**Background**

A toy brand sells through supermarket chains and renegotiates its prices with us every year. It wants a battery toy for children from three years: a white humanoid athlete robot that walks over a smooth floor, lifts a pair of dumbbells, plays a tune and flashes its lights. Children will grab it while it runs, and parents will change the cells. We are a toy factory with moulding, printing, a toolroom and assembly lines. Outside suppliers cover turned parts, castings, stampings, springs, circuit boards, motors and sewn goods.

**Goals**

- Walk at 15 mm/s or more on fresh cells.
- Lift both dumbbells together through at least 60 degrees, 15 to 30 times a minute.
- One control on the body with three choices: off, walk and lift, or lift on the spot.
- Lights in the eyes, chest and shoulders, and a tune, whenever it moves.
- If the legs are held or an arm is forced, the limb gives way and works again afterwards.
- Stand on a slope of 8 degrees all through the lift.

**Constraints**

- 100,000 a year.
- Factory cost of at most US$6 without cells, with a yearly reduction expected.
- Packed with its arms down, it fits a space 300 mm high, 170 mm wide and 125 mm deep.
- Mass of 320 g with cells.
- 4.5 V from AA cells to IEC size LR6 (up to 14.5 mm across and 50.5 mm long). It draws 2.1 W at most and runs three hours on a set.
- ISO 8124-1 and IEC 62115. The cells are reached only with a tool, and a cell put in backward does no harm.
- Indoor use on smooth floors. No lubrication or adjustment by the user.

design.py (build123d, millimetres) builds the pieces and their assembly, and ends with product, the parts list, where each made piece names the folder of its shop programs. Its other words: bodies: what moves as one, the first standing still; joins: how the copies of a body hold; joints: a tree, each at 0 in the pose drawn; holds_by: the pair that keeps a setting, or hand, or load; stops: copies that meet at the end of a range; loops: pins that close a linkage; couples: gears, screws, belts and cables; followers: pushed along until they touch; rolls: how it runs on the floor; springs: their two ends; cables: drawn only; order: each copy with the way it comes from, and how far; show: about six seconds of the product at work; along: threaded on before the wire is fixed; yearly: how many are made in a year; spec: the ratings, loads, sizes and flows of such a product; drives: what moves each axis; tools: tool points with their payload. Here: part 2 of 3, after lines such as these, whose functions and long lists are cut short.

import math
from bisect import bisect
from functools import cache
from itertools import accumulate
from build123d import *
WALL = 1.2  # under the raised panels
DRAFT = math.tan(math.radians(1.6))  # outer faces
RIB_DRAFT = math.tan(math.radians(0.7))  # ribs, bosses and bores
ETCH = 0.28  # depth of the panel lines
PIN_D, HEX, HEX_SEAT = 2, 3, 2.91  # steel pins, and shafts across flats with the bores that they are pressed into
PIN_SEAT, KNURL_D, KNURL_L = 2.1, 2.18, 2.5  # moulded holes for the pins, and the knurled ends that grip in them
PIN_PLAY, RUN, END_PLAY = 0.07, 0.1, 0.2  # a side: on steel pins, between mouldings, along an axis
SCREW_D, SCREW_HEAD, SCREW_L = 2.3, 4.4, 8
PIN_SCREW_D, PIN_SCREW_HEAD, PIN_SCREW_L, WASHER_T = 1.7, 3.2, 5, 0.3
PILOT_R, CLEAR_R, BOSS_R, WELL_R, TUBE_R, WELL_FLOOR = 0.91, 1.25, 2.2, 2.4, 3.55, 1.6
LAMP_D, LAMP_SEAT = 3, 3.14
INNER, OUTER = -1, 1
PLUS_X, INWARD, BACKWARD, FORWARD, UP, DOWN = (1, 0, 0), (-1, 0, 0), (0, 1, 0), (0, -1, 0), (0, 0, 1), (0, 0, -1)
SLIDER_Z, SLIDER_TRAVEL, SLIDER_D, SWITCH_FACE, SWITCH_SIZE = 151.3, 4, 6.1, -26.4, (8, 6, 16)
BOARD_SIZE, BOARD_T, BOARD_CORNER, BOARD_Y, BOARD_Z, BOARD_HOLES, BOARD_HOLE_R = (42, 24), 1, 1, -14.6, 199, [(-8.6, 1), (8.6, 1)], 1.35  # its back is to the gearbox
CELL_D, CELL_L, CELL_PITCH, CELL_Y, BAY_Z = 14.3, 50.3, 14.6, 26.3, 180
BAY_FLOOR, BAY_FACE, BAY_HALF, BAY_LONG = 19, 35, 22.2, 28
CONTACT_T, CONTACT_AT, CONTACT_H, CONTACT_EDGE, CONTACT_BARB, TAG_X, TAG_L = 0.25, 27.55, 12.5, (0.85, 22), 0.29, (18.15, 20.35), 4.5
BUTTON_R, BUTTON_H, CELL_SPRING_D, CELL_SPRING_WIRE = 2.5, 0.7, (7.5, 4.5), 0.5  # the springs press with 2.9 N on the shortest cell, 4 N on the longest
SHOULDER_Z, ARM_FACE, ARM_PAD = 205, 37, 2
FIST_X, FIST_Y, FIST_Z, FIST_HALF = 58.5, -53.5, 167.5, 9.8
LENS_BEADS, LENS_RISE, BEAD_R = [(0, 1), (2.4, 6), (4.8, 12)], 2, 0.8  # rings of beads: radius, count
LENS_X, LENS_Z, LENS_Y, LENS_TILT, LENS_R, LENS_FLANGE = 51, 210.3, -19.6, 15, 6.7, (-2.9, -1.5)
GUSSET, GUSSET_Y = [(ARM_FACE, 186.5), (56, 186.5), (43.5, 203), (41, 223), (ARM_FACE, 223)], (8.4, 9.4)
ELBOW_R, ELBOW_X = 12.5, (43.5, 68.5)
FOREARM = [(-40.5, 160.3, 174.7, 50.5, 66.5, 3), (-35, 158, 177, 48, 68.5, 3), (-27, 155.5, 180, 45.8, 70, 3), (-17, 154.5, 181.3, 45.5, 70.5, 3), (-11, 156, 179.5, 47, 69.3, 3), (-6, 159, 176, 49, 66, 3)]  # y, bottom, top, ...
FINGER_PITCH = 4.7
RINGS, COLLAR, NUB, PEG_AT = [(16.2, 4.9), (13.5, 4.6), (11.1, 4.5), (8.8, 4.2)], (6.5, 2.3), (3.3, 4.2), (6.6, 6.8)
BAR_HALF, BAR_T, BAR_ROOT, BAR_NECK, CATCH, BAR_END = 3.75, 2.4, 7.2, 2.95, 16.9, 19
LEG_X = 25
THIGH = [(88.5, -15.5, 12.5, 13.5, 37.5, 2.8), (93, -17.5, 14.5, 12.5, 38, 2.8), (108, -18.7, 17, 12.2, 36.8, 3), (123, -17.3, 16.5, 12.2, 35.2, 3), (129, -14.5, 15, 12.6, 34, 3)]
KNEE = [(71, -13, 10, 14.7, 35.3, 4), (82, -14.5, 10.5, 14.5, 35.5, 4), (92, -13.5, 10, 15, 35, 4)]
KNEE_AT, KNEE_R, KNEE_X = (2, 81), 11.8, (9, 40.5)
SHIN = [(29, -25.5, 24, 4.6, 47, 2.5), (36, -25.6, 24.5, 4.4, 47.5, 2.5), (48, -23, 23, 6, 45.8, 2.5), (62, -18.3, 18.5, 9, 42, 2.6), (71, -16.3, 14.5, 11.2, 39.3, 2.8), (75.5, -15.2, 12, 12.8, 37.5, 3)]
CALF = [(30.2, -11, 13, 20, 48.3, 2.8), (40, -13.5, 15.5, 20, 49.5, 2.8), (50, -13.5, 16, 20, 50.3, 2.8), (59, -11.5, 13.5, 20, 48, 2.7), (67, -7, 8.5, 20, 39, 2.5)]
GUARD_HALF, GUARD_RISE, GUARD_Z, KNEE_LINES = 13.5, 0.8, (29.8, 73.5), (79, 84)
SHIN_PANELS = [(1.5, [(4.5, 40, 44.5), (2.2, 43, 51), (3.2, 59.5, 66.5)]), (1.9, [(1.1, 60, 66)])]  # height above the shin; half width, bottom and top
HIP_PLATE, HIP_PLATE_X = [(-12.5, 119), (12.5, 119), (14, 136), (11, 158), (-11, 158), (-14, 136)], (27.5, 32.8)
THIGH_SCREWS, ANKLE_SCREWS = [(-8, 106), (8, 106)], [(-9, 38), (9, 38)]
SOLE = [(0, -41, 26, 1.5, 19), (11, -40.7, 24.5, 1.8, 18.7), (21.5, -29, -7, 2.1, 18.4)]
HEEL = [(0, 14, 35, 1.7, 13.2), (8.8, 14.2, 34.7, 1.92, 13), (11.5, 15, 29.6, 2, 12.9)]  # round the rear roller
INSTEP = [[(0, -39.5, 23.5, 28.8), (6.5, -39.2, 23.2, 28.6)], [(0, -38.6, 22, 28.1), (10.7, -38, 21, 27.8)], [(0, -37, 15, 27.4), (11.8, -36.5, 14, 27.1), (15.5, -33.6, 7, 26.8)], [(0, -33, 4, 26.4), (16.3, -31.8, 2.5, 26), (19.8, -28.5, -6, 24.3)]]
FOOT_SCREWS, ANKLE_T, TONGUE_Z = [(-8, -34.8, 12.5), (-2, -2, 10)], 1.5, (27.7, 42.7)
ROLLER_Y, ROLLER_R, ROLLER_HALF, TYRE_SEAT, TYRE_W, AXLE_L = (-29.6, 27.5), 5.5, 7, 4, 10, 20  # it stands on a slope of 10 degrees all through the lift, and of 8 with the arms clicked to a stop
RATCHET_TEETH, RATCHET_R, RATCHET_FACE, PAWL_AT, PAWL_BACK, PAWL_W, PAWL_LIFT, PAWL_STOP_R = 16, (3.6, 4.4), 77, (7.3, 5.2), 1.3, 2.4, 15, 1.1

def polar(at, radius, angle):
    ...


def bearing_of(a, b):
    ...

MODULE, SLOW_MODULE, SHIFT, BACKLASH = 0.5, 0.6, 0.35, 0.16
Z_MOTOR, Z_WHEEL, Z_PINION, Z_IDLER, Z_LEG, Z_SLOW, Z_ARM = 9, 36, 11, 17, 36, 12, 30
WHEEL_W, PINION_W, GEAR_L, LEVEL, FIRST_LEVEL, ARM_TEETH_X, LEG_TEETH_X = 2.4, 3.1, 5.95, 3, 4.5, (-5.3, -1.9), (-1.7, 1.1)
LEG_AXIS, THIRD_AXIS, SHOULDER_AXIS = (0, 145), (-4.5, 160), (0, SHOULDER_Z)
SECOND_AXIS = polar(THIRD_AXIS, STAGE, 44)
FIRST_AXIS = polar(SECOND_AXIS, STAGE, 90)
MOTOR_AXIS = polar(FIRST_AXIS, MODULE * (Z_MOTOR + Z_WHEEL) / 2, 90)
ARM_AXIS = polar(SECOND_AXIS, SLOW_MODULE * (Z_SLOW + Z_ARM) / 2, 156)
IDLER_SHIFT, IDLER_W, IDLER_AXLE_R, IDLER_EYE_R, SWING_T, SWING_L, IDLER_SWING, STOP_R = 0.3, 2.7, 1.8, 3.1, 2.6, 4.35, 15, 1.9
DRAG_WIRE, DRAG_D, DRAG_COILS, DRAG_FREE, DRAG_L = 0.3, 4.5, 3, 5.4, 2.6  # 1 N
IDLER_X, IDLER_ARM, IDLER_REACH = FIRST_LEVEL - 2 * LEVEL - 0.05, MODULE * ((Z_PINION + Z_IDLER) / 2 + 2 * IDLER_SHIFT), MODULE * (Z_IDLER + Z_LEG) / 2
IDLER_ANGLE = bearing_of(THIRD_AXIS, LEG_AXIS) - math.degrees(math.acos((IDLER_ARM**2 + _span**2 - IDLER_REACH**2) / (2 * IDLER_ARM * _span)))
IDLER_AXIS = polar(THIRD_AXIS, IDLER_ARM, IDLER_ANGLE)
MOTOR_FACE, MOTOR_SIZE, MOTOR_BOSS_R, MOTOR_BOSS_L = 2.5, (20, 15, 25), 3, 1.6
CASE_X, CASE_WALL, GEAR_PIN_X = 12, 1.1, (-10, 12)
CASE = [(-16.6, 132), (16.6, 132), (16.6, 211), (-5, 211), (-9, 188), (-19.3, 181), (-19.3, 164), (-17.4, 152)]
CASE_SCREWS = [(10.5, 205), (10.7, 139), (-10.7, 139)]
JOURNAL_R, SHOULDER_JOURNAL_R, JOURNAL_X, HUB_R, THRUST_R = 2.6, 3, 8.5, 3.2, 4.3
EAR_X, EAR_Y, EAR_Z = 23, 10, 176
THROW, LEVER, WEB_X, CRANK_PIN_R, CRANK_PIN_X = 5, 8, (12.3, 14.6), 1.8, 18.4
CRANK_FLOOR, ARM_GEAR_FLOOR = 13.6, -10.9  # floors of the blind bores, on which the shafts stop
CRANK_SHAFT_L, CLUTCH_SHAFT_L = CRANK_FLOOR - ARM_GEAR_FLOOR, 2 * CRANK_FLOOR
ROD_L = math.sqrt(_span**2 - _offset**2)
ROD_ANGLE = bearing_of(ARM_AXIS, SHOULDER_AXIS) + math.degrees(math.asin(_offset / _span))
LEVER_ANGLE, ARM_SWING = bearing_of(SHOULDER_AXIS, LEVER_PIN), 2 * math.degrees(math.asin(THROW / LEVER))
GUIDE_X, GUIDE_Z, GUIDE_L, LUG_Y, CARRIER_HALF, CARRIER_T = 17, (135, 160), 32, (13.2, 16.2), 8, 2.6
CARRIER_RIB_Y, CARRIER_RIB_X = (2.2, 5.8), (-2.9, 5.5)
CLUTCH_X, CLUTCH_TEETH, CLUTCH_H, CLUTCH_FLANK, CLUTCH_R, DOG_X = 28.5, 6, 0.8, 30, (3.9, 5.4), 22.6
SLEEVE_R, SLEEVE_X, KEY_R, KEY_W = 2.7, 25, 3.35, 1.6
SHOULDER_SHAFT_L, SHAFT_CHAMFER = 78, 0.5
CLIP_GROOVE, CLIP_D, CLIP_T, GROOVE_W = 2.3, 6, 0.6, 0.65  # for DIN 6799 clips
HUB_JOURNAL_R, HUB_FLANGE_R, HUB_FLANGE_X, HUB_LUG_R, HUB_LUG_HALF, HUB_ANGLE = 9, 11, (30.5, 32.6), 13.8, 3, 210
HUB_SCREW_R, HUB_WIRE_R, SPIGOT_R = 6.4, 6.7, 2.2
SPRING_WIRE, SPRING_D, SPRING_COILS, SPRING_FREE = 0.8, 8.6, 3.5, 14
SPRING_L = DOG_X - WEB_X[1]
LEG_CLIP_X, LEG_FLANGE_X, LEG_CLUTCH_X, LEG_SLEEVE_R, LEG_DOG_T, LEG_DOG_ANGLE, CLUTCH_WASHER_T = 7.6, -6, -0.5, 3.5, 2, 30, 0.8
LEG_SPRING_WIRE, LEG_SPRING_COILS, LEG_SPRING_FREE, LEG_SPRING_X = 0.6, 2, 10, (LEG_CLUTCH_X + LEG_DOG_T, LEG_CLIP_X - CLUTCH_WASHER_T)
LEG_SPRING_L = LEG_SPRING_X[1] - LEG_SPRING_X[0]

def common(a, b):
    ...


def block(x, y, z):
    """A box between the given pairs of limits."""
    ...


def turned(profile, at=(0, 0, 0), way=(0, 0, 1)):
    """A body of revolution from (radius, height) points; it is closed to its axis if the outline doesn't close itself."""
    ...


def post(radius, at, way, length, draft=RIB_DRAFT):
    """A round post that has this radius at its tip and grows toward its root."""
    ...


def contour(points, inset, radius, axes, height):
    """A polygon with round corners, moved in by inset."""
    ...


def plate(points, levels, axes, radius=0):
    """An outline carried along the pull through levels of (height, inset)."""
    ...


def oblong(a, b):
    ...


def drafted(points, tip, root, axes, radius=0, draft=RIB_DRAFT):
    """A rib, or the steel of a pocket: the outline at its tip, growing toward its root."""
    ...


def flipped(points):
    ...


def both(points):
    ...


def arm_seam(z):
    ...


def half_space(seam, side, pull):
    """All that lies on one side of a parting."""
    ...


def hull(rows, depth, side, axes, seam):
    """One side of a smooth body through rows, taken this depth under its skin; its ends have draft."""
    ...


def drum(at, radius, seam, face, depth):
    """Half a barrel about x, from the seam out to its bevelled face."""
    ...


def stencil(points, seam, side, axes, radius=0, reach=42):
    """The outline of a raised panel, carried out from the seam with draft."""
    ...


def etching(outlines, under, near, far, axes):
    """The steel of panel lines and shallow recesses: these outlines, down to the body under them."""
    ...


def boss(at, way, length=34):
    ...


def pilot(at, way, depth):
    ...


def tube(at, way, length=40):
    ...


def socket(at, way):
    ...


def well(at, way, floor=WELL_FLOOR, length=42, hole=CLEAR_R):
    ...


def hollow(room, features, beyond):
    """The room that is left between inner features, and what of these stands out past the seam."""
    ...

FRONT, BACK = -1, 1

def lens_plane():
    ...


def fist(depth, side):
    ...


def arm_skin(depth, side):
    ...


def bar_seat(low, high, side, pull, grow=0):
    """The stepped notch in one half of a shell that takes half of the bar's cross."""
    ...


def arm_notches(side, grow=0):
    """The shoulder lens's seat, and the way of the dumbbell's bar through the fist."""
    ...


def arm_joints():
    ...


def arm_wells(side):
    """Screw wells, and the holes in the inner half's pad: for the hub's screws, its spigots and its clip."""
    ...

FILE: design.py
@cache
def arm_half(side):
    far = FIST_X + side * 14
    lens_stop = drafted(oblong((-2.5, 2.5), (-4.3, -3.05)), side * 4.2, side * 24, "YZX").moved(lens_plane().location)
    inner = [(tube if side == head else boss)(at, (head, 0, 0), 24) for at, head, _ in arm_joints()]
    ribs = [lens_stop]
    if side == INNER:  # a pad for the hub, and two gussets that run from the upper arm's walls across it to the top of the shoulder
        ribs += [post(HUB_JOURNAL_R + 1, (ARM_FACE + ARM_PAD, *SHOULDER_AXIS), INWARD, ARM_PAD)]
        ribs += [common(drafted(outline, 56, ARM_FACE - 1, "YZX"), plate(GUSSET, [(-12, 0), (12, 0)], "XZY")) for outline in both(oblong(GUSSET_Y, (185, 224)))]
    room, stubs = hollow(arm_skin(WALL, side), inner, half_space(arm_seam, -side, "X"))
    fingers = [oblong((FIST_Y - 13, FIST_Y + (1 if side == OUTER else -4.5)), (z - 0.4, z + 0.4)) for z in (FIST_Z - FINGER_PITCH, FIST_Z, FIST_Z + FINGER_PITCH)]
    with BuildPart() as shell:
        add(arm_skin(0, side))
        add(etching(fingers, fist(ETCH, side), FIST_X - side, far, "YZX"), mode=Mode.SUBTRACT)
        if side == INNER:  # thumb
            add(drafted(oblong((FIST_Y - 3.5, FIST_Y + 3.5), (FIST_Z - 1, FIST_Z + 6.5)), FIST_X - 11, FIST_X - 9.5, "YZX", 1.5, 0.4))
        else:  # plate on the back of the forearm
            add(common(hull(FOREARM, -0.9, side, "YZX", FIST_X), stencil([(-34, 163.5), (-16, 160.5), (-16, 174.5), (-34, 171.5)], FIST_X + 4, side, "YZX", 1.5)))
        add(turned([(5.3, 0.4), (5.5, -ETCH), (6.3, -ETCH), (6.5, 0.4), (5.3, 0.4)], (ELBOW_X[side > 0], 0, FIST_Z), (side, 0, 0)), mode=Mode.SUBTRACT)
        add(room.cut(*ribs), mode=Mode.SUBTRACT)
        add(stubs)
        add([socket(at, (head, 0, 0)) if side == head else pilot(at, (head, 0, 0), depth) for at, head, depth in arm_joints()], mode=Mode.SUBTRACT)
        add(arm_notches(side) + arm_wells(side), mode=Mode.SUBTRACT)
    return shell.part


def mirrored(shape):
    with BuildPart() as other:
        add(shape)
        mirror(about=Plane.YZ, mode=Mode.REPLACE)
    return other.part


def make_left_arm_outer():
    return arm_half(OUTER)


def make_left_arm_inner():
    return arm_half(INNER)


def make_right_arm_outer():
    return mirrored(arm_half(OUTER))


def make_right_arm_inner():
    return mirrored(arm_half(INNER))


def make_shoulder_lens():
    """A smoked, beaded dome; the arm's halves trap its flange, and its socket holds the lamp."""
    with BuildPart() as lens:
        with BuildSketch(Plane.XZ):
            with BuildLine():
                Polyline((0, LENS_RISE), (0, 0.5), (LAMP_SEAT / 2 - 0.05, 0.5), (LAMP_SEAT / 2, -1.2), (LAMP_SEAT / 2, -3.7), (LAMP_SEAT / 2 + 0.3, -4), (2.7, -4), (2.8, 0.2), (LENS_R - 1.4, -0.6), (LENS_R - 1.3, LENS_FLANGE[0]),
                         (LENS_R + 1, LENS_FLANGE[0]), (LENS_R + 1, LENS_FLANGE[1]), (LENS_R, LENS_FLANGE[1]), (LENS_R - 0.05, 0.2))
                crown = TangentArc((0, LENS_RISE), (LENS_R - 0.05, 0.2), tangent=(1, 0))
            make_face()
        revolve(axis=Axis.Z)
        for radius, count in LENS_BEADS:
            level = LENS_RISE - crown.radius + math.sqrt((crown.radius - 0.7 * BEAD_R) ** 2 - radius**2)
            with Locations((0, 0, level)), PolarLocations(radius, count, 15):
                Sphere(BEAD_R, rotation=(90, 0, 0))
    return lens.part


def make_dumbbell_bar():
    """It goes through the fist; a weight's halves are cemented round each end, and its head keeps them on"""
    root, catch, end = (FIST_HALF + z for z in (BAR_ROOT, CATCH, BAR_END))
    head = [(BAR_HALF, root - 0.4), (BAR_NECK + 0.1, root + 0.4), (BAR_NECK, catch + 0.05), (BAR_HALF, catch + 0.05), (BAR_HALF, catch + 0.7), (BAR_NECK, end)]
    rib = [(BAR_HALF, root - 0.8), (BAR_HALF - 0.5, root - 0.1)]
    with BuildPart() as bar:
        for plane, corner in ((Plane.YZ, head), (Plane.XZ, rib)):
            top = corner + flipped(corner[::-1])
            with BuildSketch(plane):
                Polygon(*top, *[(-u, -z) for u, z in top], align=None)
            extrude(amount=BAR_T / 2, both=True)
    return bar.part


def weight_notches(grow=0):
    return bar_seat(-0.5, BAR_ROOT + 0.5, 1, "Y", grow)


def make_weight_half():
    """Half a stepped weight, parted on y = 0; two like halves are pegged and cemented. Its collar and a rib steady the bar; a plate with a square hole is the catch."""
    z, last = COLLAR[1], (COLLAR[0], COLLAR[1] - 0.15)
    room = [(1, 1.4), (COLLAR[0] - WALL, 1.5), (COLLAR[0] - WALL, z + 0.9)]
    with BuildPart() as half:
        with BuildSketch(Plane.XZ):
            with BuildLine():
                foot = (0, 0.1)
                Polyline(foot, (COLLAR[0], 0.3), last)
                for radius, height in RINGS:
                    lowest, top = radius == RINGS[0][0], z + height
                    start, end = (radius - (2.1 if lowest else 1), z + 0.1 * lowest), (radius - (2.1 if lowest else 1.8), top - 0.15)
                    Line(last, start)
                    ThreePointArc(start, (radius, z + height * 0.45), end)
                    room += [(radius - 2.1, z + 1.15)] if lowest else [(radius - 2.05, z - 1.05), (radius - 2.05, z + 0.3)]
                    room += [(radius - 1.1, z + height * 0.45), (radius - 2.1, top - 1.2)]
                    last, z = end, top
                Polyline(last, (NUB[0], z + 0.2), (NUB[0], z + NUB[1] - 0.8), (NUB[0] - 0.7, z + NUB[1] - 0.15), (0, z + NUB[1]), foot)
            make_face()
        revolve(axis=Axis.Z, revolution_arc=180)
        inner = [post(1.9, (x, -1, PEG_AT[1]), (0, 1, 0), 16) for x in (PEG_AT[0], -PEG_AT[0])]
        inner += [drafted(oblong((-PEG_AT[0], PEG_AT[0]), (BAR_ROOT - 1.9, BAR_ROOT - 0.8)), -0.5, 16, "XZY")]
        hole = drafted(oblong((-BAR_NECK - 0.05, BAR_NECK + 0.05), (CATCH - 2, CATCH + 1)), BAR_NECK + 0.05, -1, "XZY", draft=0.01)
        inner += [drafted(oblong((-8, 8), (CATCH - 1, CATCH - 0.04)), -0.5, 8, "XZY", draft=0.01).cut(hole)]
        add(turned([*room, (2, z - 1), (1.9, z + NUB[1] - 1.4), (0.6, z + NUB[1] - 1.25)]).rotate(Axis.Z, 180).cut(*inner), mode=Mode.SUBTRACT)
        add(weight_notches(), mode=Mode.SUBTRACT)
        add(turned([(0.6, -2.3), (0.9, -2), (0.9, 0.5)], (PEG_AT[0], 0, PEG_AT[1]), (0, 1, 0)))
        add(turned([(1.2, -0.1), (0.96, 0.3), (0.96, 3)], (-PEG_AT[0], 0, PEG_AT[1]), (0, 1, 0)), mode=Mode.SUBTRACT)
    return half.part


# ---------------------------------------------------------------- legs and feet (the left ones)
def shin(depth, side):
    return hull(SHIN, depth, side, "ZYX", LEG_X)


@cache
def leg_skin(depth, side):
    bodies = [hull(rows, depth, side, "ZYX", LEG_X) for rows in [THIGH, KNEE] + [CALF] * (side == OUTER)]
    return shin(depth, side).fuse(*bodies, drum(KNEE_AT, KNEE_R, LEG_X, KNEE_X[side > 0], depth))


def hip_pocket():
    return plate([(y, max(z, 128.6)) for y, z in HIP_PLATE], [(HIP_PLATE_X[0] - 2, WALL), (HIP_PLATE_X[1] - 2.6, WALL + 0.15), (HIP_PLATE_X[1] - WALL, WALL + 1.2)], "YZX", [0, 0, 20, 9, 9, 20])


def hip_gap():
    """The room between the seam and the hip plate, in which the torso stands."""
    return common(plate(HIP_PLATE, [(LEG_X - 1, -0.5), (HIP_PLATE_X[0], -0.3)], "YZX", [0, 0, 20, 9, 9, 20]), block((0, 60), (-30, 30), (THIGH[-1][0] - WALL / 2, 170)))


def leg_notches(side):
    """The shin is open below for the foot, and the thigh above for the carrier."""
    z, top = SHIN[0][0], THIGH[-1][0]
    ankle = plate([(-21.5, LEG_X - side), (20, LEG_X - side), (19, LEG_X + side * 8), (10, LEG_X + side * 16), (-11, LEG_X + side * 16), (-20.5, LEG_X + side * 8)], [(z - 1, 0), (z + 3, 0)], "YXZ")
    tongue = drafted(oblong((-CARRIER_RIB_Y[1] - 0.2, CARRIER_RIB_Y[1] + 0.2), (top - 2.5, top + 0.5)), GUIDE_X + CARRIER_RIB_X[0] - 0.1, LEG_X + 1, "YZX")
    return [ankle] + [tongue] * (side == INNER)


def leg_joints(side):
    """The faces between which the carrier's tongue and the foot's are clamped."""
    return [(GUIDE_X + side * CARRIER_T / 2, *at) for at in THIGH_SCREWS] + [(LEG_X + side * ANKLE_T, *at) for at in ANKLE_SCREWS]


def leg_wells(side):
    return [well(at, INWARD, WALL) for at in leg_joints(side)] if side == INNER else []


@cache
def leg_half(side):
    if side == INNER:
        inner = [post(TUBE_R, at, INWARD, 24) for at in leg_joints(side)]
    else:  # each boss has a spigot that stands in the tongue's hole
        inner = [turned([(BOSS_R - 0.5, -2.4), (BOSS_R - 0.2, -2.1), (BOSS_R - 0.18, 0), (BOSS_R + 0.3, 0), (BOSS_R + 0.3 + 26 * RIB_DRAFT, 26)], at, (1, 0, 0)) for at in leg_joints(side)]
    room, stubs = hollow(leg_skin(WALL, side), inner, half_space(LEG_X, -side, "X"))
    strip = lambda half, low, high, back=-9: drafted(oblong((-32, back), (low, high)), LEG_X + side * half, LEG_X - side, "YZX", draft=DRAFT)
    with BuildPart() as shell:
        add(leg_skin(0, side))
        for height, strips in [(GUARD_RISE, [(GUARD_HALF, *GUARD_Z)]), *SHIN_PANELS]:
            add(common(shin(-height, side), Part() + [strip(*sizes) for sizes in strips]))
        add(etching([oblong((-17, -10.5), (z, z + 0.9)) for z in KNEE_LINES], hull(KNEE, ETCH, side, "ZYX", LEG_X), LEG_X - side, LEG_X + side * 11, "YZX"), mode=Mode.SUBTRACT)
        add(turned([(5.8, 0.4), (6, -ETCH), (6.8, -ETCH), (7, 0.4), (5.8, 0.4)], (KNEE_X[side > 0], *KNEE_AT), (side, 0, 0)), mode=Mode.SUBTRACT)
        if side == OUTER:
            add(plate(HIP_PLATE, [(HIP_PLATE_X[0], 0), (HIP_PLATE_X[1] - 1.8, 0.15), (HIP_PLATE_X[1], 1.8)], "YZX", [0, 0, 20, 9, 9, 20]))
            add(common(hip_pocket(), block((0, 60), (-30, 30), (THIGH[-1][0] + 0.3, 170))), mode=Mode.SUBTRACT)
        add(room, mode=Mode.SUBTRACT)
        add(common(shin(WALL - GUARD_RISE, side), strip(GUARD_HALF - 1.5, GUARD_Z[0] + 2.5, KNEE[0][0] - 1.5, -13)), mode=Mode.SUBTRACT)  # the wall follows the guard
        if side == OUTER:  # a nose at the top backs the carrier's ribs
            add([*stubs, drafted(oblong((-CARRIER_RIB_Y[1], CARRIER_RIB_Y[1]), (THIGH[-1][0] - 1.1, THIGH[-1][0] - 0.1)), GUIDE_X + CARRIER_RIB_X[1] + 0.12, LEG_X + 0.6, "YZX")])
            add([pilot((x - 2.4, y, z), INWARD, 17 if z > 100 else 20) for x, y, z in leg_joints(side)], mode=Mode.SUBTRACT)
        add(leg_notches(side) + leg_wells(side), mode=Mode.SUBTRACT)
    return shell.part


def make_left_leg_outer():
    return leg_half(OUTER)


def make_left_leg_inner():
    return leg_half(INNER)


def make_right_leg_outer():
    return mirrored(leg_half(OUTER))


def make_right_leg_inner():
    return mirrored(leg_half(INNER))


@cache
def foot_skin(depth, side):
    """A bevelled sole block under an instep that steps down in ribs; x = 0 is the foot's middle."""
    def stack(sections, radius):
        last = len(sections) - 1
        return Solid.make_loft([contour(oblong((toe + depth * 0.4 * (k == last > 1), heel - depth * 0.4 * (k == last > 1)), (low, high)), depth, radius, "YZX", side * (x - depth * (1 if k == last else 0.4 * (k > 0))))
                                for k, (x, toe, heel, low, high) in enumerate(sections)], ruled=True)

    ribs = [stack([(x, toe, heel, 6 + k, top) for x, toe, heel, top in rib], [0, 0, 7 - k, 13.5 - k]) for k, rib in enumerate(INSTEP)]
    return stack(SOLE, 0.8).fuse(stack(HEEL, 0.8), *ribs)


def foot_notches(side):
    return [drafted(oblong((y - ROLLER_R + 0.2, y + ROLLER_R - 0.2), (0.5, 3.35)), side * (ROLLER_HALF + 2 * END_PLAY), -side, "YZX") for y in ROLLER_Y]


def foot_wells(side):
    return [well(at, INWARD) for at in FOOT_SCREWS] if side == INNER else []


def foot_axles():
    return [(y, ROLLER_R) for y in ROLLER_Y] + [(ROLLER_Y[0] + PAWL_AT[0], ROLLER_R + PAWL_AT[1])]


@cache
def foot_half(side):
    face, out, rest = side * (ROLLER_HALF + END_PLAY), (side, 0, 0), (-4.4, PAWL_BACK + PAWL_STOP_R + 0.04)
    pawl_stop = polar(foot_axles()[2], math.hypot(*rest), bearing_of((0, 0), rest) - PAWL_LIFT)  # so that the pawl can't fall over backward
    inner = [(tube if side == INNER else boss)(at, INWARD, 30) for at in FOOT_SCREWS] + [post(2.05, (face, *at), out, 16) for at in foot_axles()]
    inner += [drafted(oblong((y - 1.6, y + 1.6), (1, ROLLER_R)), face + side * 0.4, side * 24, "YZX") for y in ROLLER_Y] + [post(PAWL_STOP_R, (side * (ROLLER_HALF - PAWL_W), *pawl_stop), out, 19)]
    room, stubs = hollow(foot_skin(WALL, side), inner, half_space(0, -side, "X"))
    with BuildPart() as shell:
        add(foot_skin(0, side))
        with BuildSketch(Plane.YZ):  # tongue that the shin clamps
            with Locations((0, sum(TONGUE_Z) / 2)):
                RectangleRounded(27, TONGUE_Z[1] - TONGUE_Z[0], 3)
            with Locations((0, sum(TONGUE_Z) / 2 + 0.7)):
                RectangleRounded(10, 9, 2, mode=Mode.SUBTRACT)
            with Locations(*ANKLE_SCREWS):
                Circle(BOSS_R - 0.1, mode=Mode.SUBTRACT)
        extrude(amount=side * ANKLE_T)
        add(room, mode=Mode.SUBTRACT)
        if side == INNER:
            add([socket(at, INWARD) for at in FOOT_SCREWS], mode=Mode.SUBTRACT)
        else:
            add(stubs)
            add([pilot(at, INWARD, 20) for at in FOOT_SCREWS], mode=Mode.SUBTRACT)
        add([turned([(PIN_D / 2 + 0.35, -0.1), (PIN_D / 2 + 0.06, 0.3), (PIN_D / 2 + 0.06, AXLE_L / 2 - ROLLER_HALF)], (face, *at), out) for at in foot_axles()], mode=Mode.SUBTRACT)
        add(foot_notches(side) + foot_wells(side), mode=Mode.SUBTRACT)
    return shell.part


def make_left_foot_outer():
    return foot_half(OUTER)


def make_left_foot_inner():
    return foot_half(INNER)


def make_right_foot_outer():
    return mirrored(foot_half(OUTER))


def make_right_foot_inner():
    return mirrored(foot_half(INNER))


# ---------------------------------------------------------------- rollers and pawl; axes along z
def bore(radius, low, high, lead=0.25):
    """A hole along z with a lead-in at each end."""
    return turned([(radius + lead, low), (radius, low + lead), (radius, high - lead), (radius + lead, high)])


def make_roller():
    """A tyre seat with a ratchet at one side"""
    pitch = 360 / RATCHET_TEETH
    with BuildPart() as roller:
        add(turned([(TYRE_SEAT - 0.2, -ROLLER_HALF), (TYRE_SEAT, 0.4 - ROLLER_HALF), (TYRE_SEAT + 0.1, TYRE_W - ROLLER_HALF), (RATCHET_R[1] + 0.3, TYRE_W - ROLLER_HALF), (RATCHET_R[1] + 0.3, TYRE_W - ROLLER_HALF + 1)]))
        with BuildSketch(Plane.XY.offset(TYRE_W - ROLLER_HALF + 1)):
            Polygon(*[polar((0, 0), r, RATCHET_FACE + k * pitch) for k in range(RATCHET_TEETH) for r in RATCHET_R], align=None)
        extrude(amount=2 * ROLLER_HALF - TYRE_W - 1)
        add(turned([(1.93, -ROLLER_HALF), (3.15, -ROLLER_HALF), (3.08, 0), (2, 0), (1.93, -ROLLER_HALF)]), mode=Mode.SUBTRACT)
        add(bore(PIN_D / 2 + RUN, -ROLLER_HALF, ROLLER_HALF), mode=Mode.SUBTRACT)
    return roller.part


def make_tyre():
    with BuildPart() as tyre:
        with BuildSketch(Plane.XZ):
            Polygon((TYRE_SEAT - 0.2, 0), (ROLLER_R - 0.5, 0), (ROLLER_R, 0.6), (ROLLER_R, TYRE_W - 0.6), (ROLLER_R - 0.5, TYRE_W), (TYRE_SEAT - 0.1, TYRE_W), align=None)
        revolve(axis=Axis.Z)
    return tyre.part


def make_pawl():
    """Its weight drops it into the ratchet; the origin is its pivot"""
    with BuildPart() as pawl:
        with BuildSketch(Plane.XY.offset(ROLLER_HALF - PAWL_W)):
            Polygon((-6.3, -1.67), (-3.9, -0.9), (0, -PAWL_BACK), (0, PAWL_BACK), (-5.6, PAWL_BACK), align=None)
        extrude(amount=PAWL_W)
        add(turned([(2, -ROLLER_HALF), (2.15, ROLLER_HALF)]))
        add(bore(PIN_D / 2 + RUN, -ROLLER_HALF, ROLLER_HALF), mode=Mode.SUBTRACT)
    return pawl.part


def teeth(count, module, shift, phase=0):
    """An involute gear's outline, 20 degrees, with a tooth on the angle phase."""
    pressure, pitch = math.radians(20), module * count / 2
    base, root, tip = pitch * math.cos(pressure), pitch - module * (1.25 - shift), pitch + module * (1 + shift)
    involute = lambda angle: math.tan(angle) - angle
    half = lambda r: math.degrees((math.pi / 2 + 2 * shift * math.tan(pressure) - BACKLASH / 2) / count + involute(pressure) - involute(math.acos(min(base / r, 1))))
    start = base if base > root + 0.05 else root
    flank, edges = (start, (start + tip) / 2, tip), []
    for k in range(count):
        at = lambda r, way, tooth=k: polar((0, 0), r, phase + tooth * 360 / count + way * half(r))
        edges += [Edge.make_three_point_arc(*[at(r, way) for r in flank]) for way in (-1, 1)] + [Edge.make_line(at(tip, -1), at(tip, 1)), Edge.make_line(at(root, 1), at(root, -1, k + 1))]
        edges += [Edge.make_line(at(root, way), at(start, way)) for way in (-1, 1) if start > root]
    return Face(Wire(edges))


def meshing(angle, count, at, other_count, other_at):
    """Where a tooth of the other gear stands when one of this gear stands at angle."""
    line = bearing_of(at, other_at)
    return (line + 180 + 180 / other_count - (angle - line) * count / other_count) % (360 / other_count)


CRANK_ANGLE = ROD_ANGLE + 180
FOURTH_ANGLE = meshing(CRANK_ANGLE, Z_ARM, ARM_AXIS, Z_SLOW, SECOND_AXIS)
THIRD_ANGLE = meshing(FOURTH_ANGLE, Z_WHEEL, SECOND_AXIS, Z_PINION, THIRD_AXIS)
SECOND_ANGLE = meshing(THIRD_ANGLE, Z_WHEEL, THIRD_AXIS, Z_PINION, SECOND_AXIS)
FIRST_ANGLE = meshing(SECOND_ANGLE, Z_WHEEL, SECOND_AXIS, Z_PINION, FIRST_AXIS)
PINION_ANGLE = meshing(FIRST_ANGLE, Z_WHEEL, FIRST_AXIS, Z_MOTOR, MOTOR_AXIS)
IDLER_TOOTH = meshing(THIRD_ANGLE, Z_PINION, THIRD_AXIS, Z_IDLER, IDLER_AXIS)
LEG_TOOTH = meshing(IDLER_TOOTH, Z_IDLER, IDLER_AXIS, Z_LEG, LEG_AXIS)


def toothed(count, module, shift, low, high, phase=0):
    return Solid.extrude(teeth(count, module, shift, phase).moved(Pos(0, 0, low)), (0, 0, high - low))


def web_recess(inner, outer, face, depth):
    return turned([(inner, face), (outer, face), (outer - 0.2, face - depth), (inner + 0.2, face - depth), (inner, face)])


def hexagon(across, low, high, through=True):
    """A hexagon bore along z, with a corner on +x and a lead-in at each open end."""
    corners = [polar((0, 0), across / math.sqrt(3), 60 * k) for k in range(6)]
    return plate(corners, [(low, -0.2), (low + 0.3, 0), *([(high - 0.3, 0), (high, -0.2)] if through else [(high, 0)])], "XYZ")


def pin_pilot(tip, floor, at=(0, 0)):
    """The hole of a pin screw, along z."""
    return turned([(0.37 * PIN_SCREW_D, floor), (0.41 * PIN_SCREW_D, tip)], (*at, 0))


def make_motor_pinion():
    with BuildPart() as pinion:
        add(toothed(Z_MOTOR, MODULE, SHIFT, 0, 3.6))
        add(bore(PIN_D / 2 - 0.04, 0, 3.6, 0.2), mode=Mode.SUBTRACT)
    return pinion.part


def make_compound_gear():
    with BuildPart() as gear:
        add(toothed(Z_PINION, MODULE, SHIFT, 0, PINION_W))
        add(toothed(Z_WHEEL, MODULE, -SHIFT, PINION_W, PINION_W + WHEEL_W))
        add(web_recess(2.4, 6.9, PINION_W + WHEEL_W, 1.1), mode=Mode.SUBTRACT)
        add(turned([(2.1, PINION_W + WHEEL_W), (2.05, GEAR_L)]))
        add(bore(PIN_D / 2 + PIN_PLAY, 0, GEAR_L, 0.2), mode=Mode.SUBTRACT)
    return gear.part


def make_slow_gear():
    """The fourth gear; z = 0 is the step between its wheel and its coarser pinion."""
    with BuildPart() as gear:
        add(toothed(Z_SLOW, SLOW_MODULE, SHIFT, -4.2, 0))
        add(toothed(Z_WHEEL, MODULE, -SHIFT, 0, WHEEL_W))
        add(web_recess(2.4, 6.9, WHEEL_W, 1.1), mode=Mode.SUBTRACT)
        add(turned([(2.1, WHEEL_W), (2.05, WHEEL_W + 0.45)]))
        add(bore(PIN_D / 2 + PIN_PLAY, -4.2, WHEEL_W + 0.45, 0.2), mode=Mode.SUBTRACT)
    return gear.part


def make_idler():
    """Its axle goes through the changeover carrier and takes the drag spring, a washer and a screw."""
    tip = -SWING_L - DRAG_L
    with BuildPart() as idler:
        add(toothed(Z_IDLER, MODULE, IDLER_SHIFT, 0, IDLER_W))
        add(turned([(IDLER_AXLE_R - 0.25, tip), (IDLER_AXLE_R - 0.06, tip + 0.3), (IDLER_AXLE_R, 0)]))
        add(web_recess(IDLER_AXLE_R, 2.9, IDLER_W, 1.2), mode=Mode.SUBTRACT)
        add(pin_pilot(tip, IDLER_W), mode=Mode.SUBTRACT)
    return idler.part


def make_changeover_carrier():
    """The idler drags on it, so the third gear swings both: into the leg gear with the motor forward, clear of it in reverse."""
    with BuildPart() as carrier:
        with BuildSketch():
            with Locations((IDLER_ARM / 2, 0)):
                SlotCenterToCenter(IDLER_ARM, 4.4)
            with Locations((IDLER_ARM, 0)):
                Circle(IDLER_EYE_R)
        extrude(amount=-SWING_T)
        add([turned([(2.05, -SWING_L), (2.1, -SWING_T)]), turned([(2.85, -SWING_L), (2.9, -SWING_T)], (IDLER_ARM, 0, 0))])
        add([bore(PIN_D / 2 + 0.05, -SWING_L, 0, 0.2), bore(IDLER_AXLE_R + 0.05, -SWING_L, 0, 0.1).moved(Pos(IDLER_ARM, 0, 0))], mode=Mode.SUBTRACT)
    return carrier.part


def make_leg_gear():
    """It turns freely on the clutch sleeve, and drives by the teeth on its web."""
    seat, floor = LEG_SLEEVE_R + PIN_PLAY, LEG_CLUTCH_X
    with BuildPart() as gear:
        add(toothed(Z_LEG, MODULE, -IDLER_SHIFT, *LEG_TEETH_X, LEG_TOOTH))
        add(turned([(6.7, floor), (6.9, LEG_TEETH_X[1])]), mode=Mode.SUBTRACT)
        add(turned([(seat + 1.15, LEG_FLANGE_X), (seat + 1.2, LEG_TEETH_X[0])]))
        add([tooth.rotate(Axis.X, 180).moved(Pos(0, 0, floor)) for tooth in clutch_teeth(0, CLUTCH_R[0], CLUTCH_R[1] - 0.1, LEG_DOG_ANGLE)])
        add(turned([(seat + 0.35, LEG_FLANGE_X), (seat + 0.05, LEG_FLANGE_X + 0.3), (seat, floor)]), mode=Mode.SUBTRACT)
    return gear.part


def make_arm_gear():
    """Its hub runs in the right half of the gearbox and ends at its teeth, so only the bare shaft passes the wheels on the second pin."""
    end, face = JOURNAL_X - END_PLAY, ARM_TEETH_X[1]
    with BuildPart() as gear:
        add(toothed(Z_ARM, SLOW_MODULE, -SHIFT, *ARM_TEETH_X))
        add(web_recess(THRUST_R, 6.6, face, 1.9), mode=Mode.SUBTRACT)
        add(turned([(JOURNAL_R - 0.2, -CASE_X), (JOURNAL_R - 0.03, 0.2 - CASE_X), (JOURNAL_R, -end), (HUB_R, -end), (HUB_R + 0.1, ARM_TEETH_X[0])]))
        add(hexagon(HEX_SEAT, -face, -ARM_GEAR_FLOOR, False).rotate(Axis.X, 180), mode=Mode.SUBTRACT)
    return gear.part


# ---------------------------------------------------------------- cranks, rod, carriers, clutches; z = 0 is a web's inner face
def journal(radius, end):
    """It reaches into the gearbox as far as x = end."""
    length = WEB_X[0] - end
    tip = radius - 0.009 * length
    return turned([(tip - 0.3, -length), (tip, 0.3 - length), (radius, 0)])


def crank_arm(throw, angle, hub):
    """Web and pin on a journal."""
    web, tip, pin = WEB_X[1] - WEB_X[0], CRANK_PIN_X - WEB_X[0], polar((0, 0), throw, angle)
    with BuildPart() as crank:
        with BuildSketch():
            Circle(SPRING_D / 2)
            with Locations(polar((0, 0), throw / 2, angle)):
                SlotCenterToCenter(throw, 4.6, rotation=angle)
        extrude(amount=web)
        add([hub, turned([(CRANK_PIN_R, web), (CRANK_PIN_R - 0.03, tip)], (*pin, 0))])
        add(pin_pilot(tip, 0, pin), mode=Mode.SUBTRACT)
    return crank.part


def splines(tip, root, grow=0):
    """The keyed sleeve on which a clutch dog slides."""
    key = drafted(oblong((1.5, KEY_R + grow), (-KEY_W / 2 - grow, KEY_W / 2 + grow)), tip, root, "XYZ", draft=0.009)
    return post(SLEEVE_R + grow, (0, 0, tip), DOWN, tip - root, 0.009).fuse(*[key.rotate(Axis.Z, 120 * k) for k in range(3)])


def sleeved(body):
    """Lever and bush butt in the gearbox's middle, which sets their end play."""
    web, tip, seat = WEB_X[1] - WEB_X[0], SLEEVE_X - WEB_X[0], JOURNAL_X - WEB_X[0]
    with BuildPart() as piece:
        add([body, splines(tip, web)])
        add([turned([(2.01, -WEB_X[0]), (1.93, seat)]), hexagon(HEX_SEAT, seat, web + 2, False), turned([(1.79, web + 2), (1.87, tip)])], mode=Mode.SUBTRACT)
    return piece.part


def make_crank():
    """Its bore is blind, so the shaft can't work out."""
    with BuildPart() as crank:
        add(crank_arm(THROW, 0, journal(JOURNAL_R, JOURNAL_X)))
        add(hexagon(HEX_SEAT, JOURNAL_X - WEB_X[0], CRANK_FLOOR - WEB_X[0], False), mode=Mode.SUBTRACT)
    return crank.part


def make_shoulder_lever():
    return sleeved(crank_arm(LEVER, LEVER_ANGLE, journal(SHOULDER_JOURNAL_R, 0)))


def make_shoulder_bush():
    return sleeved(journal(SHOULDER_JOURNAL_R, 0).fuse(turned([(SPRING_D / 2 + 0.05, 0), (SPRING_D / 2, WEB_X[1] - WEB_X[0])])))

def make_arm_rod():
    with BuildPart() as rod:
        with BuildSketch():
            with Locations((ROD_L / 2, 0)):
                Rectangle(ROD_L, 3.2)
            with Locations((0, 0), (ROD_L, 0)):
                Circle(3.3)
        extrude(amount=2.8)
        add([bore(CRANK_PIN_R + RUN, 0, 2.8).moved(Pos(x, 0, 0)) for x in (0, ROD_L)], mode=Mode.SUBTRACT)
    return rod.part


def hexagon_shaft(length, clip=None):
    """Both ends are chamfered; clip: where the groove for a clip begins, each side of the middle."""
    end, corner = length / 2, HEX / math.sqrt(3)
    cuts = [[(corner - SHAFT_CHAMFER, end), (corner + 0.1, end - SHAFT_CHAMFER - 0.1), (corner + 0.1, end)]]
    cuts += [oblong((CLIP_GROOVE / 2, HEX), (clip, clip + GROOVE_W))] if clip else []
    with BuildPart() as shaft:
        with BuildSketch():
            RegularPolygon(HEX / 2, 6, major_radius=False)
        extrude(amount=end, both=True)
        add([turned(cut + cut[:1], way=way) for cut in cuts for way in (UP, DOWN)], mode=Mode.SUBTRACT)
    return shaft.part


def make_crank_shaft():
    return hexagon_shaft(CRANK_SHAFT_L)


def make_clutch_shaft():
    """The leg cranks' shaft; its clips hold the leg clutch together."""
    return hexagon_shaft(CLUTCH_SHAFT_L, LEG_CLIP_X)


def make_shoulder_shaft():
    """Its clips take the push of the clutch springs, which so loads no bearing."""
    return hexagon_shaft(SHOULDER_SHAFT_L, ARM_FACE)


def guide_bore(x, z, way, radius, start, end):
    return turned([(radius, start), (radius, end - 0.3), (radius + 0.3, end), (radius + 0.3, end + 0.5)], (x, 0, z), (0, way, 0))


def carrier_cores(way):
    return [guide_bore(0, z, way, PIN_D / 2 + 0.08, 0, CARRIER_HALF) for z in GUIDE_Z]


def make_leg_carrier():
    """It slides on two rods; the crank pin runs in its slot, and the thigh clamps its tongue. Two deep ribs bear a sideways push on the foot."""
    (front, z), (back, _), (inner, outer), top = *THIGH_SCREWS, CARRIER_RIB_X, THIGH[-1][0]
    under_crank = LEG_AXIS[1] - THROW - 2.8
    rib = [(1.2, z + 2.5), (outer, top - 3), (outer, LEG_AXIS[1] + 1), (1, GUIDE_Z[1]), (-1.8, GUIDE_Z[1]), (-1.8, under_crank + 0.2), (inner, under_crank), (inner, top - 1.5), (-1.2, z + 2.5)]
    with BuildPart() as carrier:
        with BuildSketch(Plane.YZ):
            with Locations((0, (z + GUIDE_Z[1]) / 2)):
                Rectangle(sum(CARRIER_RIB_Y), GUIDE_Z[1] - z)
            with Locations((0, z)):
                SlotCenterToCenter(back - front, 6.4)
            with Locations(LEG_AXIS):
                SlotCenterToCenter(2 * THROW + 0.6, 2 * (CRANK_PIN_R + RUN), rotation=90, mode=Mode.SUBTRACT)
            with Locations(*THIGH_SCREWS):
                Circle(BOSS_R - 0.1, mode=Mode.SUBTRACT)
            with Locations((0, 117)):
                RectangleRounded(2 * CARRIER_RIB_Y[0] - 0.6, 15, 1.5, mode=Mode.SUBTRACT)
        extrude(amount=CARRIER_T / 2, both=True)
        for outline in both(oblong(CARRIER_RIB_Y, (z, GUIDE_Z[1] + 2))):
            walls = plate(outline, [(-6, 0), (0, -6 * RIB_DRAFT), (6, 0)], "YZX")
            add(common(walls, plate(rib, [(-CARRIER_HALF, 0), (CARRIER_HALF, 0)], "XZY")))
        add([turned([(2.15, -CARRIER_HALF), (2.15, CARRIER_HALF)], (0, 0, z), (0, 1, 0)) for z in GUIDE_Z])
        add(carrier_cores(1) + carrier_cores(-1), mode=Mode.SUBTRACT)
    return carrier.part


def clutch_teeth(play, inner, outer, phase=0):
    """Radial teeth that hang from z = 0."""
    flank = CLUTCH_H / math.tan(math.radians(CLUTCH_FLANK))
    section = [(-0.25 - flank - play, 0), (-0.25, -CLUTCH_H - play), (0.25, -CLUTCH_H - play), (0.25 + flank + play, 0)]
    return [plate(section, [(inner, 0), (outer, 0)], "YZX").rotate(Axis.Z, phase + 360 * k / CLUTCH_TEETH) for k in range(CLUTCH_TEETH)]


def make_clutch_dog():
    """It slides on the keys of the lever or the bush; z = 0 is its grooved face."""
    back, floor = DOG_X - CLUTCH_X, -CLUTCH_H - 1.3
    with BuildPart() as dog:
        add(turned([(SPRING_D / 2 + 0.2, back), (CLUTCH_R[1] - 0.5, floor - 0.8), (CLUTCH_R[1], floor), (CLUTCH_R[1], 0)]))
        add([turned([(CLUTCH_R[0] - 0.3, -CLUTCH_H - 0.2), (CLUTCH_R[0] - 0.2, 0)]), *clutch_teeth(0.02, CLUTCH_R[0] - 0.6, CLUTCH_R[1] + 1, HUB_ANGLE)], mode=Mode.SUBTRACT)
        add([splines(floor, back, RUN), turned([(2, floor), (2, 0)])], mode=Mode.SUBTRACT)
    return dog.part


def make_clutch_sleeve():
    """It is pressed on the clutch shaft, up to a clip: a flange and a journal for the leg gear, and keys for the leg dog."""
    step, tip = LEG_CLUTCH_X - RUN, LEG_SPRING_X[1] - 1
    with BuildPart() as sleeve:
        add(turned([(LEG_SLEEVE_R + 1.25, -LEG_CLIP_X), (LEG_SLEEVE_R + 1.2, LEG_FLANGE_X), (LEG_SLEEVE_R + 0.05, LEG_FLANGE_X), (LEG_SLEEVE_R, step)]))
        add(splines(tip, step, -0.04))
        add([hexagon(HEX_SEAT, -LEG_CLIP_X, step, False), turned([(1.79, step), (1.85, tip)])], mode=Mode.SUBTRACT)
    return sleeve.part


def make_leg_dog():
    """It slides on the keys of the clutch sleeve; z = 0 is its grooved face."""
    with BuildPart() as dog:
        add(turned([(CLUTCH_R[1] - 0.1, -LEG_DOG_T), (CLUTCH_R[1], -CLUTCH_H - 0.2), (CLUTCH_R[1], 0)]))
        add([splines(0, -LEG_DOG_T, RUN + 0.02), *clutch_teeth(0.02, 2, CLUTCH_R[1] + 1, LEG_DOG_ANGLE)], mode=Mode.SUBTRACT)
    return dog.part


def wire_slit():
    """The lamp's finished lead is laid into the hub through this slit, and snaps past its lips."""
    half = [(0.32, 0), (0.32, 0.5), (0.55, 1.2), (0.65, ARM_FACE + ARM_PAD - CLUTCH_X)]
    return plate(half + flipped(half[::-1]), [(-HUB_WIRE_R, 0), (-HUB_FLANGE_R - 0.5, 0)], "YZX")


def make_shoulder_hub():
    """The arm's journal: clutch teeth under z = 0, a flange with a stop lug on +x, two screw bosses, and two hollow spigots. One leads the lamp's wires; the arm's hole for it passes their plug."""
    top, (low, high) = ARM_FACE - CLUTCH_X, (x - CLUTCH_X for x in HUB_FLANGE_X)
    screws, spigots = [(0, way * HUB_SCREW_R) for way in (1, -1)], [(way * HUB_WIRE_R, 0) for way in (1, -1)]
    with BuildPart() as hub:
        add(turned([(HUB_JOURNAL_R - 0.1, 0), (HUB_JOURNAL_R, low), (HUB_FLANGE_R, low), (HUB_FLANGE_R, high), (HUB_JOURNAL_R, high), (HUB_JOURNAL_R - 0.05, top)]))
        add(block((HUB_FLANGE_R - 1, HUB_LUG_R), (-HUB_LUG_HALF, HUB_LUG_HALF), (low, high)))
        core = post(HUB_JOURNAL_R - 1.3, (0, 0, 1.3), UP, top)
        add(core.cut(post(2.75, (0, 0, top), DOWN, top, 0.03), *[post(BOSS_R + 0.1, (*at, top), DOWN, top) for at in screws + spigots]), mode=Mode.SUBTRACT)
        add(clutch_teeth(0, CLUTCH_R[0], CLUTCH_R[1] - 0.1))
        add([turned([(SPIGOT_R, top), (SPIGOT_R, top + ARM_PAD - 0.2), (SPIGOT_R - 0.15, top + ARM_PAD)], (*at, 0)) for at in spigots])
        add([turned([(1.35, -0.1), (1.05, 0.3), (1.16, top + ARM_PAD)], (*at, 0)) for at in spigots] + [wire_slit()], mode=Mode.SUBTRACT)
        add([turned([(2.1, 0), (1.81, top - 2), (1.81, top)]), *[pilot((*at, top), UP, SCREW_L - ARM_PAD + 0.8) for at in screws]], mode=Mode.SUBTRACT)
    return hub.part


def coil(outer, wire, length):
    """A coil spring, drawn as the tube that it fills"""
    with BuildPart() as spring:
        with BuildSketch():
            Circle(outer / 2)
            Circle(outer / 2 - wire, mode=Mode.SUBTRACT)
        extrude(amount=length)
    return spring.part


def make_clutch_spring():
    return coil(SPRING_D, SPRING_WIRE, SPRING_L)


def make_leg_spring():
    return coil(SPRING_D, LEG_SPRING_WIRE, LEG_SPRING_L)


def make_drag_spring():
    """It draws the idler against the changeover carrier."""
    return coil(DRAG_D, DRAG_WIRE, DRAG_L)


# ---------------------------------------------------------------- gearbox
LEFT, RIGHT = 1, -1
CASE_INSIDE, MOTOR_BACK = CASE_X - CASE_WALL, MOTOR_FACE - MOTOR_SIZE[2]
JOURNALS = [(LEG_AXIS, JOURNAL_R), (ARM_AXIS, JOURNAL_R), (SHOULDER_AXIS, SHOULDER_JOURNAL_R)]
GEAR_PINS = [(FIRST_AXIS, FIRST_LEVEL - END_PLAY, FIRST_LEVEL + GEAR_L + END_PLAY), (SECOND_AXIS, -5.8, FIRST_LEVEL - LEVEL + GEAR_L + END_PLAY), (THIRD_AXIS, -6.1, FIRST_LEVEL - 2 * LEVEL + GEAR_L + END_PLAY)]  # axis, right and left stop


def can(levels, at=MOTOR_AXIS):
    """The section of a 130 motor, round with two flats, through levels of (x, growth)."""
    wires = []
    for x, grow in levels:
        r, flat = MOTOR_SIZE[0] / 2 + grow, MOTOR_SIZE[1] / 2 + grow
        corner = lambda a, b: (x, at[0] + a * math.sqrt(r * r - flat * flat), at[1] + b * flat)
        wires.append(Wire([edge for a in (1, -1) for edge in (Edge.make_three_point_arc(corner(a, -a), (x, at[0] + a * r, at[1]), corner(a, a)), Edge.make_line(corner(a, a), corner(-a, a)))]))
    return Solid.make_loft(wires, ruled=True)


def case_skin(depth, side):
    box = plate(CASE, [(0, depth), (side * (CASE_X - depth), depth + (CASE_X - depth) * RIB_DRAFT)], "YZX", [0.4, 0.4, 4, 2.5, 4, 5, 10, 10])
    return box.fuse(can([(-8, CASE_WALL + 0.22 - depth), (MOTOR_BACK - 0.05 - CASE_WALL + depth, CASE_WALL + 0.05 - depth)])) if side == RIGHT else box


def case_joints():
    return [(-CASE_INSIDE, *at) for at in CASE_SCREWS]


def board_joint(side):
    x, z = BOARD_HOLES[side > 0]
    return (x, BOARD_Y, BOARD_Z + z)


def case_cores(side):
    """Side cores: the holes of the guide rods, whose knurls grip in the front lugs, and the hole in the ear."""
    rods = {way: [guide_bore(side * GUIDE_X, z, way, PIN_SEAT / 2, LUG_Y[0] - 0.3, LUG_Y[1]) for z in GUIDE_Z] for way in (BACK, FRONT)}
    rods[BACK].append(turned([(CLEAR_R, EAR_Y - 2.4), (CLEAR_R, LUG_Y[1] + 0.5)], (side * EAR_X, 0, EAR_Z), (0, 1, 0)))
    return rods


def case_wells(side):
    """On the right the motor's tags look out of its cup; on the left is the bore that centres its bearing boss, wider round the pinion."""
    window = oblong((MOTOR_AXIS[0] - 8.2, MOTOR_AXIS[0] + 8.2), (MOTOR_AXIS[1] - 5.2, MOTOR_AXIS[1] + 5.2))
    seat = [(MOTOR_BOSS_R + 0.02, 0.35), (MOTOR_BOSS_R + 0.02, MOTOR_BOSS_L), (MOTOR_BOSS_R + 0.35, MOTOR_BOSS_L + 0.3), (MOTOR_BOSS_R + 0.45, CASE_X)]
    return [drafted(window, MOTOR_BACK + 0.2, MOTOR_BACK - 3, "YZX", 4) if side == RIGHT else turned(seat, (MOTOR_FACE, *MOTOR_AXIS), PLUS_X)]


def motor_collar():
    """It stops the motor's face and wraps 250 degrees of its boss; the gap passes the first wheel."""
    wheel = MODULE * (Z_WHEEL / 2 + 1 - SHIFT)
    collar = post(MOTOR_BOSS_R + 1.35, (MOTOR_FACE + 0.05, *MOTOR_AXIS), PLUS_X, CASE_X)
    return collar.cut(post(wheel + 0.35, (CASE_X + 3, *FIRST_AXIS), INWARD, CASE_X + 2, 0.009), turned([(MOTOR_BOSS_R + 0.37, 0), (MOTOR_BOSS_R + 0.02, 0.35)], (MOTOR_FACE, *MOTOR_AXIS), PLUS_X))


def pin_seat(at, side, stop):
    """A blind hole for one end of a gear pin: a lead-in, draft, and a straight seat at its floor, where the knurl grips in the right half."""
    depth, seat = abs(GEAR_PIN_X[side > 0] - stop) + 0.1 * (side == LEFT), PIN_SEAT / 2
    mouth = seat + 0.01 * depth
    return turned([(mouth + 0.35, -0.01), (mouth, 0.4), (seat, max(depth - KNURL_L, 0.6)), (seat, depth)], (stop, *at), (side, 0, 0))


def lug(side, way, z, gusset):
    """It holds one end of a guide rod, in line with the gearbox's front or back wall; gusset: up or down."""
    stations = [(CASE_X - 0.5, 0, 0, -2.6, 9), (GUIDE_X + 1.3, 0.08, 0.08, -2.52, 3), (GUIDE_X + 3.2, 0.1, 0.9, -1.2, 1.4)]  # x, insets of its faces, bottom, top
    return Solid.make_loft([contour(oblong((way * (LUG_Y[0] + a), way * (LUG_Y[1] - b)), (z + gusset * low, z + gusset * high)), 0, 0, "YZX", side * x) for x, a, b, low, high in stations], ruled=True)


def case_fittings(side):
    """Outside: a boss and two ribs behind the board, two ribs behind the switch, a hook for the left lamp's lead, and on the right a tray that keeps the wires' loop off the leg carrier."""
    switch_back, switch_z, top = SWITCH_FACE + SWITCH_SIZE[1] + 0.15, SLIDER_Z + SLIDER_TRAVEL / 2, CASE[2][1]
    ribs = [drafted(oblong((switch_back, CASE[0][0]), (switch_z + way * 6.3, switch_z + way * 7.7)), side * 3, 0, "YZX") for way in (1, -1)]
    ribs += [drafted(oblong((BOARD_Y + 0.15, -4), (BOARD_Z + z - 0.5, BOARD_Z + z + 0.5)), side * 7, 0, "YZX") for z in (-10.5, 10.7)]
    hook = [(y, top + z) for y, z in ((10, -0.5), (11, -0.5), (11, 1.25), (14.7, 1.25), (14.7, 0.65), (15.7, 0.65), (15.7, 2.2), (10, 2.2))]
    tray = drafted(oblong((-14, 7), (GUIDE_Z[1] + 3.8, GUIDE_Z[1] + 4.75)), -21.5, 0.5 - CASE_X, "YZX", draft=0.01)
    return [*ribs, drafted(hook, side * 2.5, 0, "YZX"), boss(board_joint(side), FORWARD, 9)] + [tray] * (side == RIGHT)


def case_half(side):
    out = (side, 0, 0)
    inner = [post(r + 1.05, (side * JOURNAL_X, *at), out, 4) for at, r in JOURNALS] + [post(2.1, (stops[side > 0], *at), out, 18) for at, *stops in GEAR_PINS]
    if side == LEFT:  # screw bosses, the motor's collar, and a post that is the arm gear's end stop
        inner += [post(BOSS_R - 0.1, at, out, 2 * CASE_X) for at in case_joints()] + [motor_collar(), post(1.3, (ARM_TEETH_X[1] + END_PLAY, *polar(ARM_AXIS, THRUST_R, 160)), out, 14)]
    else:
        step = 2 * math.degrees(math.asin((IDLER_EYE_R + STOP_R + 0.03) / 2 / IDLER_ARM))
        inner += [post(STOP_R, (-2.3, *polar(THIRD_AXIS, IDLER_ARM, IDLER_ANGLE + a)), out, 10) for a in (step, -IDLER_SWING - step)] + [tube(at, out, 3) for at in case_joints()]
        web = drafted(oblong((MOTOR_AXIS[0] + 9, CASE[1][0] - 0.6), (MOTOR_AXIS[1] - 6, MOTOR_AXIS[1] + 6)), -2.3, -CASE_X + 0.3, "YZX")
        inner += [can([(-2, CASE_WALL + 0.2), (-CASE_X, CASE_WALL + 0.32)]).fuse(web).cut(can([(-1, 0.3), (-CASE_X - 1, 0.2)])), drafted(oblong((FIRST_AXIS[0] - 1.3, FIRST_AXIS[0] + 1.3), (FIRST_AXIS[1] + 1.5, FIRST_AXIS[1] + 3)), -2.3, -CASE_X, "YZX")]
    room, stubs = hollow(case_skin(CASE_WALL, side), inner, half_space(0, -side, "X"))
    lugs = [lug(side, way, z, gusset) for z, gusset in zip(GUIDE_Z, (1, -1)) for way in (FRONT, BACK)]
    ear = [contour(oblong((EAR_Y - 2 - grow, EAR_Y + grow), (EAR_Z - half, EAR_Z + half)), 0, 0, "YZX", side * x) for x, grow, half in ((EAR_X + 2.8, -0.04, 2.75), (EAR_X - 2.8, 0.02, 3), (CASE_X - 0.5, 0.4, 4.8))]
    with BuildPart() as case:
        add(case_skin(0, side))
        add(lugs + case_fittings(side) + [Solid.make_loft(ear, ruled=True)])
        add(room, mode=Mode.SUBTRACT)
        add(stubs)
        if side == LEFT:  # caps over the ends of the gear pins
            add([post(2, (GEAR_PIN_X[1] + 1.1, *at), INWARD, 1.5, 0.1) for at, *stops in GEAR_PINS])
        add([bore(r + RUN, JOURNAL_X, CASE_X).moved(Plane((0, *at), z_dir=out).location) for at, r in JOURNALS], mode=Mode.SUBTRACT)
        add([pin_seat(at, side, stops[side > 0]) for at, *stops in GEAR_PINS] + [pilot(board_joint(side), FORWARD, SCREW_L - BOARD_T + 0.6)], mode=Mode.SUBTRACT)
        if side == LEFT:
            add([pilot(at, INWARD, 19) for at in case_joints()], mode=Mode.SUBTRACT)
        else:
            add([cut for at in case_joints() for cut in (socket(at, out), turned([(CLEAR_R, -0.1), (CLEAR_R, 2)], at, out))], mode=Mode.SUBTRACT)
        add(case_wells(side) + [pin for pins in case_cores(side).values() for pin in pins], mode=Mode.SUBTRACT)
    return case.part


def make_gearbox_left():
    return case_half(LEFT)


def make_gearbox_right():
    return case_half(RIGHT)


# ---------------------------------------------------------------- contacts and board
BRIDGE = ((CONTACT_EDGE[0] - CELL_PITCH / 2, CONTACT_EDGE[1]), (0, CELL_PITCH), False)  # edges, buttons, solder tag
TERMINAL = ((-CONTACT_EDGE[1], -CONTACT_EDGE[0] - CELL_PITCH / 2), (-CELL_PITCH,), True)
CONTACT_Y, TAG_HOLE, TAG_HOLE_D = BAY_FLOOR + 0.1, (-sum(TAG_X) / 2, 1.1 - TAG_L), 1
BUTTON_Y = CELL_Y - CONTACT_Y


def contact_outline(edges, tag):
    """A barb on each edge holds it in its slot; a terminal's tag stands 3 clear of the bay's floor."""
    low, high = edges
    barb = lambda edge, way: [(edge, 2), (edge + way * CONTACT_BARB, 3.4), (edge + way * CONTACT_BARB, 4), (edge, 4.4)]
    foot = [(-TAG_X[1], 0), (-TAG_X[1], -TAG_L), (-TAG_X[0], -TAG_L), (-TAG_X[0], 0)] * tag
    return [(low, CONTACT_H), *barb(low, -1)[::-1], (low, 0), *foot, (high, 0), *barb(high, 1), (high, CONTACT_H)]


def contact(edges, buttons, tag):
    """A plate with a button for each cell: a plus end bears on it; at a minus end it centres a spring."""
    with BuildPart() as strip:
        with BuildSketch():
            Polygon(*contact_outline(edges, tag), align=None)
            if tag:
                with Locations(TAG_HOLE):
                    Circle(TAG_HOLE_D / 2, mode=Mode.SUBTRACT)
        extrude(amount=CONTACT_T)
        for level, mode in ((CONTACT_T, Mode.ADD), (0, Mode.SUBTRACT)):
            add([turned([(BUTTON_R + BUTTON_H, 0), (BUTTON_R, BUTTON_H)], (x, BUTTON_Y, level)) for x in buttons], mode=mode)
    return strip.part


def make_cell_bridge():
    return contact(*BRIDGE)


def make_cell_terminal():
    return contact(*TERMINAL)


# Sockets on the board: x and y of the middle, pins, pitch
SOCKETS = {"motor": (-15.8, 8, 3, 2), "switch": (-5.7, 8, 4, 2), "cells": (3.4, 8, 2, 2), "eyes": (10.9, 8, 4, 1), "left": (17.8, 8, 2, 1), "speaker": (-15.5, 1, 3, 1), "chest": (0, 1, 2, 1), "right": (15.5, 1, 2, 1)}
PLUG_HEIGHT = {2: 8, 1: 6.3}  # JST PH and SH, mated


def make_board():
    with BuildPart() as board:
        with BuildSketch():
            RectangleRounded(*BOARD_SIZE, BOARD_CORNER)
            with Locations(*BOARD_HOLES):
                Circle(BOARD_HOLE_R, mode=Mode.SUBTRACT)
        extrude(amount=BOARD_T)
    return board.part


# ---------------------------------------------------------------- bought parts
def lathe_part(*profiles):
    with BuildPart() as part:
        add([turned(profile) for profile in profiles])
    return part.part


def make_screw():
    return lathe_part([(0.25, -SCREW_L), (SCREW_D / 2, 1.84 - SCREW_L), (SCREW_D / 2, 0), (SCREW_HEAD / 2 - 0.015, 0), (SCREW_HEAD / 2 - 0.015, 1.1), (1.45, 1.91)])
